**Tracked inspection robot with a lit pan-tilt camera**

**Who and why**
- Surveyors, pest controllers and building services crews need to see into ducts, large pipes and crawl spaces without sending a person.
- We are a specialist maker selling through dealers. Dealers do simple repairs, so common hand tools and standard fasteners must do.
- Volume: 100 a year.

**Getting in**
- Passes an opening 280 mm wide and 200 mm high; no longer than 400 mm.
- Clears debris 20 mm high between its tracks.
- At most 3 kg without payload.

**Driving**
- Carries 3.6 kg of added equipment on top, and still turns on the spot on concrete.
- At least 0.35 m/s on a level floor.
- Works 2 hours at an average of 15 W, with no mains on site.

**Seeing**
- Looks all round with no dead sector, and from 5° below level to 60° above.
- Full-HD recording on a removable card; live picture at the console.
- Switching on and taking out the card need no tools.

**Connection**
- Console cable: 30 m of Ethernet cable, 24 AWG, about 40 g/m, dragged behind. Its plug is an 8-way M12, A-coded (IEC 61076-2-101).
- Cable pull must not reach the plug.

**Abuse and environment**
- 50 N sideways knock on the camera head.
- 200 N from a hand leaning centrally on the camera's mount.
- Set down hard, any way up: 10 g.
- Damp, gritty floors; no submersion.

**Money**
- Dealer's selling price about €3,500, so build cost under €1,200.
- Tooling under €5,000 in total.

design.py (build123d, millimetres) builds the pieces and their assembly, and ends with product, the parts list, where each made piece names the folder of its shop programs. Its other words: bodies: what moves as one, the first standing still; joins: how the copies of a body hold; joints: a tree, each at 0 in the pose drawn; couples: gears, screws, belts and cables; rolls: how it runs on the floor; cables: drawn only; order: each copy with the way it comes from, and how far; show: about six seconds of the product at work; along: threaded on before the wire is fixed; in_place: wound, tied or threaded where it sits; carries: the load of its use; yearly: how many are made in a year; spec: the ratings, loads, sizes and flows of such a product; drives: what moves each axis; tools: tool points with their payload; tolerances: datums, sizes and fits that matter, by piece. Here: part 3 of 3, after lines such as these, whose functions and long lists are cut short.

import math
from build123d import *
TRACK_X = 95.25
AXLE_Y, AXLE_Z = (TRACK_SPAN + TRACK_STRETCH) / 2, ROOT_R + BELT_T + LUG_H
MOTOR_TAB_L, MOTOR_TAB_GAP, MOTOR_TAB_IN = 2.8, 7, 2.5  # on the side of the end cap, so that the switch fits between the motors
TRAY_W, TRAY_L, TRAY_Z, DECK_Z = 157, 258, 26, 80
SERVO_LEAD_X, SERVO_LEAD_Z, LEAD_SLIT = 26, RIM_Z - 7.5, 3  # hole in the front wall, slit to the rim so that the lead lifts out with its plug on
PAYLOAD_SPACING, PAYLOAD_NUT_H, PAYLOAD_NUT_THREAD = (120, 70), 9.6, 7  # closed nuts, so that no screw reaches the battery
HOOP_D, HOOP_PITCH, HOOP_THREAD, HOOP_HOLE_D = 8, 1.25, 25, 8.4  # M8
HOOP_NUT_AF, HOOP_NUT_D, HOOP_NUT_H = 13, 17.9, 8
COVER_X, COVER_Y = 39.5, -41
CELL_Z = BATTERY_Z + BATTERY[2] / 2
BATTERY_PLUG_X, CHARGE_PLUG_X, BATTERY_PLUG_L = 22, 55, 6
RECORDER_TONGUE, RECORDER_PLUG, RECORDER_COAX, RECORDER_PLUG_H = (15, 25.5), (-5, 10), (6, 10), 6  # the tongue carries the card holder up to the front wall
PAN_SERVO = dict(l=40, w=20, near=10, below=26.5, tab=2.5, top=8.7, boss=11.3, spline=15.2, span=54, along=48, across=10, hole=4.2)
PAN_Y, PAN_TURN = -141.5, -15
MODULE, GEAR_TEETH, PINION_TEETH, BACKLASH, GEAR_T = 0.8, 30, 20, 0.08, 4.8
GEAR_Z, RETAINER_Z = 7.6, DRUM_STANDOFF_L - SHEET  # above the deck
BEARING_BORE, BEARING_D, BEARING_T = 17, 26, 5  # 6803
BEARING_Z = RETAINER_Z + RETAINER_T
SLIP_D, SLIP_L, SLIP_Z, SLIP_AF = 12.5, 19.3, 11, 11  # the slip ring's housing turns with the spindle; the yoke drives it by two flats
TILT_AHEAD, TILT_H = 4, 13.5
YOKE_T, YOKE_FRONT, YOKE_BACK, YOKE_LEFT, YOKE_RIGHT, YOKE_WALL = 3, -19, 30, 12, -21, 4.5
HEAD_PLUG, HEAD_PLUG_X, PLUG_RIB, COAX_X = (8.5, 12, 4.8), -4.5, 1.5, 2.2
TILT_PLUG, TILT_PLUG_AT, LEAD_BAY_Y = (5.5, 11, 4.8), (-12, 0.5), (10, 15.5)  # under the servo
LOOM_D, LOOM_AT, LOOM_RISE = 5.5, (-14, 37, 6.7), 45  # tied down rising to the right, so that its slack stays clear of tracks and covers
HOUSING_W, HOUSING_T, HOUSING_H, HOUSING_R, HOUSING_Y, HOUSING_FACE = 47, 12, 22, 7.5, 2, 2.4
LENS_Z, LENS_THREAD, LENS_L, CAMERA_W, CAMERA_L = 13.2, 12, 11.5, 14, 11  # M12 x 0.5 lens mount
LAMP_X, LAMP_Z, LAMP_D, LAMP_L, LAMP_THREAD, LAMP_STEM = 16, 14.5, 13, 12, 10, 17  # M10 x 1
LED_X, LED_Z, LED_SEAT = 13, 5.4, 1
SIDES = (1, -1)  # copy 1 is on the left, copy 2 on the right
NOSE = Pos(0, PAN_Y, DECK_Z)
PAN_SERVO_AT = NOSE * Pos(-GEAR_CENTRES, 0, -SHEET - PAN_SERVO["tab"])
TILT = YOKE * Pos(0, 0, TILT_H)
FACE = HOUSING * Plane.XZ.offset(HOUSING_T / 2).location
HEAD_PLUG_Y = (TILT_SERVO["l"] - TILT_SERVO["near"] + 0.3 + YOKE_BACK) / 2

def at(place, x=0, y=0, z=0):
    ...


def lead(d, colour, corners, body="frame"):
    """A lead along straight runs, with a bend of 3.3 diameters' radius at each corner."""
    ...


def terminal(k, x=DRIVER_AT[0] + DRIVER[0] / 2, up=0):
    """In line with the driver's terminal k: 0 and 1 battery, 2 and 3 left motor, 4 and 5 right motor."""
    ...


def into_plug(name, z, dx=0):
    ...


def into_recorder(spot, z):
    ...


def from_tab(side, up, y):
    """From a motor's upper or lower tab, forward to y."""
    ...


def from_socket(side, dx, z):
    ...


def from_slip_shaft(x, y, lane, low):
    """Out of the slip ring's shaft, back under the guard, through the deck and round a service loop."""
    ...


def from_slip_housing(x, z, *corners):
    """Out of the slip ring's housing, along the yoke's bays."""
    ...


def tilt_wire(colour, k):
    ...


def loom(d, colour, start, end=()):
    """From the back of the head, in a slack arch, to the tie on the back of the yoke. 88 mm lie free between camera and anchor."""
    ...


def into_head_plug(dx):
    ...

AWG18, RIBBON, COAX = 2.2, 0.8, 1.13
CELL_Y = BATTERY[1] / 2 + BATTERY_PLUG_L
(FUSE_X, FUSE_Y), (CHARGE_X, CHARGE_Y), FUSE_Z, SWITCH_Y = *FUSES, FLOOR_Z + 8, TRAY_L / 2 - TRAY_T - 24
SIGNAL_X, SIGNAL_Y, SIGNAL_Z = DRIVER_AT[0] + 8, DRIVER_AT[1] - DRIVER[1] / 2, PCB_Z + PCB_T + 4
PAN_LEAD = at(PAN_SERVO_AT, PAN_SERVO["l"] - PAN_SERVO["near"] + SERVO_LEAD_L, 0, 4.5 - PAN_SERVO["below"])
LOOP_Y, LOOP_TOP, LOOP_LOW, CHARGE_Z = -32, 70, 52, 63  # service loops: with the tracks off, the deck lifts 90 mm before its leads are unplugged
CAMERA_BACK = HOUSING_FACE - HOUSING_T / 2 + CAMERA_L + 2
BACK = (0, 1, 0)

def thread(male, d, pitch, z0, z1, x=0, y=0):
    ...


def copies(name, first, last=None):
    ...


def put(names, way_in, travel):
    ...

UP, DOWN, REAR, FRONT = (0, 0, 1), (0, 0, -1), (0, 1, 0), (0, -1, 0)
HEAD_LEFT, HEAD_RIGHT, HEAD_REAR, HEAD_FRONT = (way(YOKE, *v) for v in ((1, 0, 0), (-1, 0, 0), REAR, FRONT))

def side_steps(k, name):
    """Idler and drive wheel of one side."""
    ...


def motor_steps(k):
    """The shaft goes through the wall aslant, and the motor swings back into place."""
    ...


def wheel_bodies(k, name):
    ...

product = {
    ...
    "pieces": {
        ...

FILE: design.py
        "Horn screw, nylon patch": {"bought": "ISO7045 M2.5x6"},
        "Lock nut": {"bought": "ISO10511 M3"},
        "Insert": {"bought": "INSERT M3x4"},
        "Pivot insert": {"bought": "INSERT M4x4"},
        "Clinch nut": {"bought": "CLINCH M3"},
        "Payload nut": {"bought": "closed self-clinching nut M3", "finish": "zinc steel", "material": "steel", "grams": 2, "threads": [thread(False, 3, 0.5, -0.9, PAYLOAD_NUT_THREAD)]},
        "Hoop nut": {"bought": "serrated flange nut M8", "finish": "zinc steel", "material": "steel", "grams": 7, "threads": [thread(False, HOOP_D, HOOP_PITCH, 0, HOOP_NUT_H)]},
        "Standoff": {"bought": "STANDOFF M3x8"},
        "Drum standoff": {"bought": "STANDOFF M3x16"},
        "Recorder standoff": {"bought": "STANDOFF M3x20"},
        "Stud": {"bought": "STUD M3x10"},
    },
    "bodies": {
        "frame": ["Tray-1"],
        **wheel_bodies(1, "left"),
        **wheel_bodies(2, "right"),
        "pinion": ["Pan servo shaft-1", "Pinion-1", "Spline screw, thread lock-1"],
        "pan": ["Pan gear-1", "Slip ring housing-1", "Pan bearing inner ring-1", "Turntable-1", "Spindle nut, thread lock-1", "Drum cap-1", "Yoke-1", "Head connector-1", "Tilt connector-1",
                "Loom tie-1", "Pivot insert-1", "Pivot bush-1", "Pivot screw, nylon patch-1", "Tilt servo-1", *copies("Standoff", 9, 11), *copies("Yoke screw, nylon patch", 1, 3), *copies("Tilt servo screw", 1, 4)],
        "tilt": ["Tilt bracket-1", "Tilt servo shaft-1", "Servo horn-1", "Spline screw, thread lock-2", "Camera housing-1", "Camera-1", "Lens-1", "Record lamp-1",
                 *copies("Horn screw, nylon patch", 1, 4), *copies("Insert", 5, 6), *copies("Housing screw, nylon patch", 1, 2), *copies("Lamp", 1, 2), *copies("Lamp nut", 1, 2)],
    },
    "joins": [
        # Self-clinching: the sheet flows into a groove under each head; drawn plain
        *[[c, "Tray-1", "press"] for c in copies("Standoff", 1, 8) + copies("Recorder standoff", 1, 4) + copies("Stud", 1, 8)],
        *[[c, "Deck-1", "press"] for c in copies("Payload nut", 1, 4) + copies("Stud", 9, 10) + copies("Clinch nut", 1, 5) + copies("Drum standoff", 1, 4)],
        *[[c, "Turntable-1", "press"] for c in copies("Standoff", 9, 11)],
        *[[c, "Bearing carrier-1", "press"] for c in copies("Dowel", 1, 2)],
        # The knurled inserts are melted in, not pressed cold
        *[[c, "Drum base-1", "press"] for c in copies("Insert", 1, 4)],
        *[[c, "Camera housing-1", "press"] for c in copies("Insert", 5, 6)],
        ["Pivot insert-1", "Yoke-1", "press"],
        *[[f"Idler nut-{k + 1}", f"Idler hub-{k // 4 + 1}", "press"] for k in range(8)],
        *[[f"Bronze sleeve-{k}", f"{n}-{k}", "press"] for k in (1, 2) for n in ("Idler hub", "Idler sprocket")],
        # Light fits; each ring is held between its shoulder and the retainer or the turntable
        ["Pan bearing outer ring-1", "Bearing carrier-1", "press"],
        ["Pan bearing inner ring-1", "Pan gear-1", "press"],
        *[[c, "Deck-1", "snap"] for c in copies("Snap bush", 1, 3)],
        ["Socket cap-1", "Charging socket-1", "press"],
        # Spring contacts grip the fuses and the card, which come out by hand
        ["Fuse-1", "Fuse block-1", "press"],
        ["Charge fuse-1", "Fuse block-2", "press"],
        ["Memory card-1", "Video recorder-1", "press"],
        # The pads stick to tray and brackets only; the battery is squeezed between their bare faces
        *[[c, "Tray-1", "glue"] for c in ["Battery pad-1", *copies("End pad", 1, 2)]],
        *[["Battery pad-2", c, "glue"] for c in copies("Battery bracket", 1, 2)],
        *[[f"Side pad-{k + 1}", f"Battery bracket-{k // 2 + 1}", "glue"] for k in range(4)],
        ["Record lamp-1", "Camera housing-1", "glue"],
        ["Loom tie-1", "Yoke-1", "tie"],
    ],
    "joints": [
        # Each idler's axle can be set 5.7 either way in its slot; it is drawn clamped in the middle
        *[{"name": f"{name} {part}", "type": "hinge", "on": "frame", "moves": f"{name} {part} wheel", "at": [i * TRACK_X, y, AXLE_Z], "axis": [1, 0, 0]}
          for i, name in zip(SIDES, ("left", "right")) for part, y in (("drive", AXLE_Y), ("idler", -AXLE_Y))],
        {"name": "pan", "type": "hinge", "on": "frame", "moves": "pan", "at": at(NOSE, 0, 0, BEARING_Z + BEARING_T / 2), "axis": [0, 0, 1], "range": [-190 - PAN_TURN, 190 - PAN_TURN]},
        {"name": "pan pinion", "type": "hinge", "on": "frame", "moves": "pinion", "at": at(PAN_SERVO_AT, 0, 0, PAN_SERVO["boss"]), "axis": [0, 0, 1]},
        {"name": "tilt", "type": "hinge", "on": "pan", "moves": "tilt", "at": at(TILT), "axis": HEAD_RIGHT, "range": [-10, 70]},
    ],
    "couples": [
        {"follows": "left idler", "drive": "left drive", "between": ["Idler sprocket-1", "Drive sprocket-1"], "belt": "Track-1"},
        {"follows": "right idler", "drive": "right drive", "between": ["Idler sprocket-2", "Drive sprocket-2"], "belt": "Track-2"},
        {"follows": "pan pinion", "drive": "pan", "ratio": -GEAR_TEETH / PINION_TEETH, "between": ["Pinion-1", "Pan gear-1"]},
    ],
    "drives": [
        # 508 degrees a second on the pitch circle is 0.43 m/s. With the payload, a turn on the spot on concrete takes 1.0 N m
        {"joint": "left drive", "by": ["Gearmotor-1", "Gearmotor shaft-1"], "rated": 1.0, "peak": 1.5, "speed": 508},
        {"joint": "right drive", "by": ["Gearmotor-2", "Gearmotor shaft-2"], "rated": 1.0, "peak": 1.5, "speed": 508},
        # 380 degrees of pan are 570 of the servo's 720; the gears mesh on any tooth, and the controller stores straight ahead
        {"joint": "pan", "by": ["Pan servo-1", "Pan servo shaft-1"], "rated": 0.3, "peak": 0.95, "speed": 120},
        {"joint": "tilt", "by": ["Tilt servo-1", "Tilt servo shaft-1"], "rated": 0.12, "peak": 0.38, "speed": 300},
    ],
    "rolls": {"along": FRONT, "wheels": [["left drive", "Drive sprocket-1"], ["left idler", "Idler sprocket-1"], ["right drive", "Drive sprocket-2"], ["right idler", "Idler sprocket-2"]]},
    "tools": [{"on": "Deck-1", "at": [0, 0, DECK_Z], "payload_kg": 3.6}, {"on": "Lens-1", "at": at(FACE, 0, LENS_Z, LENS_L), "payload_kg": 0}],
    "carries": [{"on": ["Deck-1"], "newtons": 36}],
    # Rails:
    #   11.1 V, 10 A  battery > fuse > power switch > motor driver, in 18 AWG; the switch cuts every drive
    #   11.1 V, 3 A   driver's battery terminals > control board (power plug) in 22 AWG silicone wire; a resettable fuse and a reverse-polarity switch on the board
    #   5 V, 4 A      step-down converter on the control board > the two servos alone, 3 A with both stalled
    #   5 V, 2 A      step-down module on the control board > camera, recorder, record lamp and video line driver, 0.6 A
    #   5 V, 50 mA    logic regulator on the control board > controller and RS-485 transceiver
    #   12.6 V, 3.3 A charger > capped charging socket > 5 A fuse > the battery's charge plug, in 18 AWG; the pack balances its own cells
    # Loads and inputs:
    #   left and right gearmotor: driver channels 1 and 2, two 18 AWG wires each, held to 2 A; pulses and both current signals on the driver plug,
    #     and the controller stops a track that has stood at the limit for 2 s
    #   pan servo and its potentiometer: pan plug, through the front wall
    #   tilt servo and its potentiometer, 1 A stalled: tilt plug > slip ring (3 ways) > tilt connector
    #   camera's supply, both lamps and record lamp (switched by the board): head plug > slip ring (5 ways) > head connector > loom
    #   camera's video: 3G-SDI on 75 ohm coax, in the loom > slip ring (coaxial way) > recorder; it doesn't pass the control board
    #   video recorder: recorder plug, with supply, start button and the composite video for the console
    #   console: tether socket > tether plug, one twisted pair for RS-485, one for the video from a balanced line driver, one for ground
    # No lead twists at the pan axis. The slip ring's plugs pass end first through spindle, nut and snap bush, and its leads are laid into the guard from the side.
    # Ribbons are drawn by their thickness (the slip ring's are 2.4 and 4 wide), pairs as one, all without their plugs; the head's wires run inside the loom's sleeve
    "cables": [
        lead(AWG18, "red", [(BATTERY_PLUG_X + 2.5, CELL_Y, CELL_Z), (BATTERY_PLUG_X + 2.5, CELL_Y + 5, CELL_Z), (FUSE_X, FUSE_Y - 21, FUSE_Z), (FUSE_X, FUSE_Y - 16, FUSE_Z)]),
        lead(AWG18, "red", [(FUSE_X, FUSE_Y + 16, FUSE_Z), (FUSE_X, 88, FUSE_Z), (0, 88, AXLE_Z - 8), (0, SWITCH_Y, AXLE_Z - 8)]),
        lead(AWG18, "red", [(0, SWITCH_Y, AXLE_Z + 8), terminal(1, 0, AXLE_Z + 8 - SIGNAL_Z), terminal(1, 0), terminal(1)]),
        lead(AWG18, "black", [(BATTERY_PLUG_X - 2.5, CELL_Y, CELL_Z), (BATTERY_PLUG_X - 2.5, CELL_Y + 9, CELL_Z), terminal(0, 2), terminal(0)]),
        lead(AWG18, "red", from_tab(1, 1, terminal(2)[1]) + [terminal(2, 10), terminal(2)]),
        lead(AWG18, "black", from_tab(1, -1, terminal(3)[1]) + [terminal(3, -2), terminal(3)]),
        lead(AWG18, "red", from_tab(-1, 1, terminal(5)[1]) + [terminal(5, 5, 18), terminal(5, 5), terminal(5)]),
        lead(AWG18, "black", from_tab(-1, -1, 83) + [(7.5, 83, AXLE_Z - MOTOR_TAB_GAP / 2), terminal(4, 7.5), terminal(4)]),
        *[lead(1.6, colour, [terminal(k, up=2), terminal(k, -4.5 + 2 * k, 2), terminal(k, -4.5 + 2 * k, 18 + 2 * k)] + into_plug("power", SIGNAL_Z + 18 + 2 * k, 1.25 - 2.5 * k)) for k, colour in enumerate(("black", "red"))],
        lead(1.2, "grey", [(SIGNAL_X, SIGNAL_Y, SIGNAL_Z), (SIGNAL_X, SIGNAL_Y - 12, SIGNAL_Z), (SIGNAL_X, SIGNAL_Y - 12, 55.5)] + into_plug("driver", 55.5)),
        lead(2.4, "black", [PAN_LEAD, (SERVO_LEAD_X, PAN_Y, PAN_LEAD[2]), (SERVO_LEAD_X, PAN_Y, SERVO_LEAD_Z), (SERVO_LEAD_X, -64, SERVO_LEAD_Z), (SERVO_LEAD_X, -64, LOOP_LOW)] + into_plug("pan", LOOP_LOW)),
        lead(1.2, "grey", into_recorder(RECORDER_PLUG, 59)[::-1] + into_plug("recorder", 59)),
        *[lead(2, colour, from_socket(1, 2.1 * k, 67) + [(COVER_X + 2.1 * k, -8 + 2.1 * k, 67), (into_plug("tether", 0, -4 * k)[0][0], -8 + 2.1 * k, 67)] + into_plug("tether", 67, -4 * k))
          for k, colour in ((-1, "green"), (0, "brown"), (1, "blue"))],
        lead(AWG18, "red", from_socket(-1, 2, CHARGE_Z) + [(2 - COVER_X, -20, CHARGE_Z), (CHARGE_X, -20, CHARGE_Z), (CHARGE_X, CHARGE_Y - 23.5, CHARGE_Z), (CHARGE_X, CHARGE_Y - 23.5, FUSE_Z), (CHARGE_X, CHARGE_Y - 16, FUSE_Z)]),
        lead(AWG18, "red", [(CHARGE_X, CHARGE_Y + 16, FUSE_Z), (CHARGE_X, CHARGE_Y + 18.5, FUSE_Z), (CHARGE_PLUG_X - 2.5, -CELL_Y - 2.5, CELL_Z), (CHARGE_PLUG_X - 2.5, -CELL_Y, CELL_Z)]),
        lead(AWG18, "black", from_socket(-1, -2, CHARGE_Z) + [(-2 - COVER_X, -16, CHARGE_Z), (CHARGE_PLUG_X + 2.5, -16, CHARGE_Z), (CHARGE_PLUG_X + 2.5, -40, CHARGE_Z), (CHARGE_PLUG_X + 2.5, -40, CELL_Z), (CHARGE_PLUG_X + 2.5, -CELL_Y, CELL_Z)]),
        lead(RIBBON, "grey", from_slip_shaft(-1.1, 0, -1.6, LOOP_LOW) + into_plug("head", LOOP_LOW)),
        lead(RIBBON, "orange", from_slip_shaft(0, 0, 1.8, LOOP_LOW) + into_plug("tilt", LOOP_LOW)),
        lead(COAX, "black", from_slip_shaft(1.1, -0.5, 3.8, 58.5) + into_recorder(RECORDER_COAX, 58.5)),
        lead(RIBBON, "grey", from_slip_housing(-1, 2.4, (-1, 13, 2.4), (HEAD_PLUG_X, 18.5, 2.4), (HEAD_PLUG_X, HEAD_PLUG_Y - HEAD_PLUG[1] / 2 + 0.5, 2.4)), "pan"),
        *[lead(RIBBON, colour, from_slip_housing(-3.5, z, (-3.5, 13, z), (TILT_PLUG_AT[0], 13, z), (TILT_PLUG_AT[0], TILT_PLUG_AT[1] + TILT_PLUG[1] / 2 - 0.5, z)), "pan")
          for z, colour in ((0.9, "brown"), (1.75, "red"), (2.6, "yellow"))],
        *[tilt_wire(colour, k) for k, colour in ((-1, "brown"), (0, "red"), (1, "yellow"))],
        loom(LOOM_D, "black", [((0, CAMERA_BACK, LENS_Z), BACK)]),
        loom(COAX, "black", [((0, CAMERA_BACK, LENS_Z), BACK)], [((HEAD_PLUG_X, LOOM_AT[1] + 1, 1.5), (1, 0, 0)), ((COAX_X, YOKE_BACK + 1, 1), FRONT), ((COAX_X, TILT_AHEAD + SLIP_D / 2 - 0.4, 1), FRONT)]),
        *[loom(RIBBON, colour, [((dx, CAMERA_BACK, LENS_Z), BACK)], into_head_plug(dx / 2)) for dx, colour in ((-1.5, "red"), (1.5, "black"))],
        *[loom(1.2, colour, [((i * LAMP_X + dx, LAMP_STEM - HOUSING_T / 2, LAMP_Z), BACK), ((i * 8 - 2 + dx / 2, 22, LAMP_Z + 2), (-0.4 - 0.6 * i, 1, 0))], into_head_plug(1.6 * dx))
          for i in SIDES for dx, colour in ((-1.5, "red"), (1.5, "black"))],
        *[loom(RIBBON, colour, [((LED_X + dx, LED_SEAT + 4 - HOUSING_T / 2, LED_Z), BACK), ((LED_X + dx, HOUSING_T / 2 + 2, LED_Z), BACK)], into_head_plug(dx / 2)) for dx, colour in ((-1.2, "red"), (1.2, "black"))],
    ],
    "order": [
        {"put": ["Tray-1"]},
        put(copies("Standoff", 1, 8) + copies("Recorder standoff", 1, 4) + copies("Stud", 1, 8), DOWN, 25),
        *motor_steps(1),
        *motor_steps(2),
        {"put": ["Power switch-1"], "path": [[0, -65, 0], [0, 0, 50]]},
        put(["Switch nut-1"], REAR, 30),
        *side_steps(1, "left"),
        *side_steps(2, "right"),
        put(["Battery pad-1", *copies("End pad", 1, 2)], UP, 60),
        put(["Battery-1"], UP, 60),
        {"group": "battery clamp", "steps": [{"put": ["Battery pad-2"]}, put(copies("Battery bracket", 1, 2), UP, 30), put(copies("Side pad", 1, 4), DOWN, 25)]},
        put(["@battery clamp"], UP, 60),
        put(copies("Fuse block", 1, 2), UP, 60),
        put(copies("Lock nut", 1, 8), UP, 60),
        put(["Fuse-1", "Charge fuse-1"], UP, 60),
        put(["Motor driver-1", "Control board-1"], UP, 60),
        put(copies("Board screw, nylon patch", 1, 8), UP, 60),
        put(["Video recorder-1"], UP, 60),
        put(copies("Board screw, nylon patch", 9, 12), UP, 60),
        put(copies("Deck post", 1, 4), UP, 60),
        put(copies("Post screw, thread lock", 1, 4), DOWN, 15),
        {"group": "deck", "steps": [
            {"put": ["Deck-1"]},
            put(copies("Clinch nut", 1, 5) + copies("Payload nut", 1, 4) + copies("Drum standoff", 1, 4), DOWN, 20),
            put(copies("Stud", 9, 10), UP, 20),
            put(copies("Snap bush", 1, 3), UP, 10),
            {"group": "drum base", "steps": [{"put": ["Drum base-1"]}, put(copies("Insert", 1, 4), DOWN, 10)]},
            put(["@drum base"], UP, 20),
            {"group": "pan drive", "steps": [
                {"put": ["Pan servo-1", "Pan servo shaft-1"]},
                put(["Pinion-1"], UP, 15),
                put(["Spline screw, thread lock-1"], UP, 15)]},
            put(["@pan drive"], DOWN, 30),
            put(copies("Pan servo screw, nylon patch", 1, 4), DOWN, 35),
            put(["Nose skid-1"], DOWN, 20),
            put(copies("Lock nut", 9, 10), DOWN, 20),
            put(["Lead guard-1"], UP, 20),
            put(copies("Guard screw", 1, 3), UP, 20),
            {"group": "spindle", "steps": [
                {"put": ["Bearing carrier-1"]},
                put(["Pan bearing outer ring-1", "Pan bearing inner ring-1"], DOWN, 15),
                put(copies("Dowel", 1, 2), UP, 25),
                put(["Bearing retainer-1"], DOWN, 25),
                put(["Pan gear-1"], DOWN, 30),
                put(["Slip ring housing-1", "Slip ring shaft-1"], UP, 25)]},
            put(["@spindle"], UP, 25),
            put(copies("Drum screw, nylon patch", 1, 4), UP, 20),
            {"group": "turntable", "steps": [{"put": ["Turntable-1"]}, put(copies("Standoff", 9, 11), DOWN, 15)]},
            put(["@turntable"], UP, 20),
            put(["Spindle nut, thread lock-1"], UP, 15),
            put(["Drum cap-1"], UP, 20),
            put(["Head connector-1", "Tilt connector-1"], UP, 15),
            {"group": "yoke", "steps": [{"put": ["Yoke-1"]}, put(["Pivot insert-1"], HEAD_RIGHT, 10)]},
            put(["@yoke"], UP, 20),
            put(copies("Yoke screw, nylon patch", 1, 3), UP, 30),
            put(["Tilt servo-1", "Tilt servo shaft-1"], HEAD_LEFT, 40),
            put(copies("Tilt servo screw", 1, 4), HEAD_LEFT, 20),
            put(["Servo horn-1"], HEAD_LEFT, 15),
            put(["Spline screw, thread lock-2"], HEAD_LEFT, 15),
            {"group": "camera head", "steps": [
                {"put": ["Camera housing-1"]},
                put(copies("Insert", 5, 6), DOWN, 10),
                put(["Camera-1"], HEAD_REAR, 20),
                put(["Lens-1"], HEAD_FRONT, 20),
                put(["Record lamp-1"], HEAD_FRONT, 20),
                put(copies("Lamp", 1, 2), HEAD_FRONT, 25),
                put(copies("Lamp nut", 1, 2), HEAD_REAR, 15),
                put(["Tilt bracket-1"], DOWN, 15),
                put(copies("Housing screw, nylon patch", 1, 2), DOWN, 50)]},
            put(["@camera head"], UP, 40),
            put(copies("Horn screw, nylon patch", 1, 4), HEAD_LEFT, 15),
            put(["Pivot bush-1"], HEAD_RIGHT, 10),
            put(["Pivot screw, nylon patch-1"], HEAD_RIGHT, 15),
            {"put": ["Loom tie-1"], "in_place": "tied"},
            *[step for k, socket in ((1, "Tether socket-1"), (2, "Charging socket-1")) for step in (
                {"group": f"cover {k}", "steps": [{"put": copies("Wedge cover", k)}, put(copies("Socket nut", k), DOWN, 25), put([socket], REAR, 30)]},
                put([f"@cover {k}"], UP, 30))],
            put(copies("Cover screw, nylon patch", 1, 4), UP, 30),
            put(["Socket cap-1"], REAR, 10),
            put(["Tether saddle-1"], UP, 10),
            put(["Saddle screw, nylon patch-1"], UP, 15),
            {"group": "guard hoop", "steps": [{"put": ["Guard hoop-1"]}, put(copies("Hoop nut", 1, 2), DOWN, 40)]},
            put(["@guard hoop"], UP, 30),
            put(copies("Hoop nut", 3, 4), DOWN, 20)]},
        put(["@deck"], UP, 60),
        put(copies("Deck screw, nylon patch", 1, 4), UP, 35),
        put(["Grommet-1", "Memory card-1"], FRONT, 20),
        put(["Card plug-1"], FRONT, 10),
        {"put": ["Track-1"], "in_place": "wound"},  # an endless loop, hooked over the idler and rolled onto the drive wheel
        {"put": ["Track-2"], "in_place": "wound"},
    ],
    "show": [
        {"light": True, "seconds": 0.4},
        {"move": {"roll": 400}, "seconds": 1.4},
        {"move": {"pan": 110, "tilt": 20}, "seconds": 1.2},
        {"move": {"tilt": 70}, "seconds": 0.6},
        {"move": {"pan": -100, "tilt": -10}, "seconds": 1.8},
        {"move": {"pan": 0, "tilt": 0, "roll": 0}, "seconds": 1.4},
    ],
    "tolerances": {  # the seats of the 6803: k6 and M7
        "Pan gear": {"features": [{"at": [0, BEARING_BORE / 2, BEARING_Z - GEAR_Z + BEARING_T / 2], "size": [0, 0.012], "ra": 0.8}]},
        "Bearing carrier": {"features": [{"at": [BEARING_D / 2, 0, BEARING_T / 2], "size": [-0.021, 0], "ra": 1.6}]},
    },
    "spec": {"size": [241, 347, 188], "grams": 2700, "volts": 11.1, "watts": 15, "run_hours": 2,
             "loads": [{"on": "Camera housing-1", "newtons": 50, "way": HEAD_LEFT}, {"on": "Drum cap-1", "newtons": 200, "way": list(DOWN)}]},
}
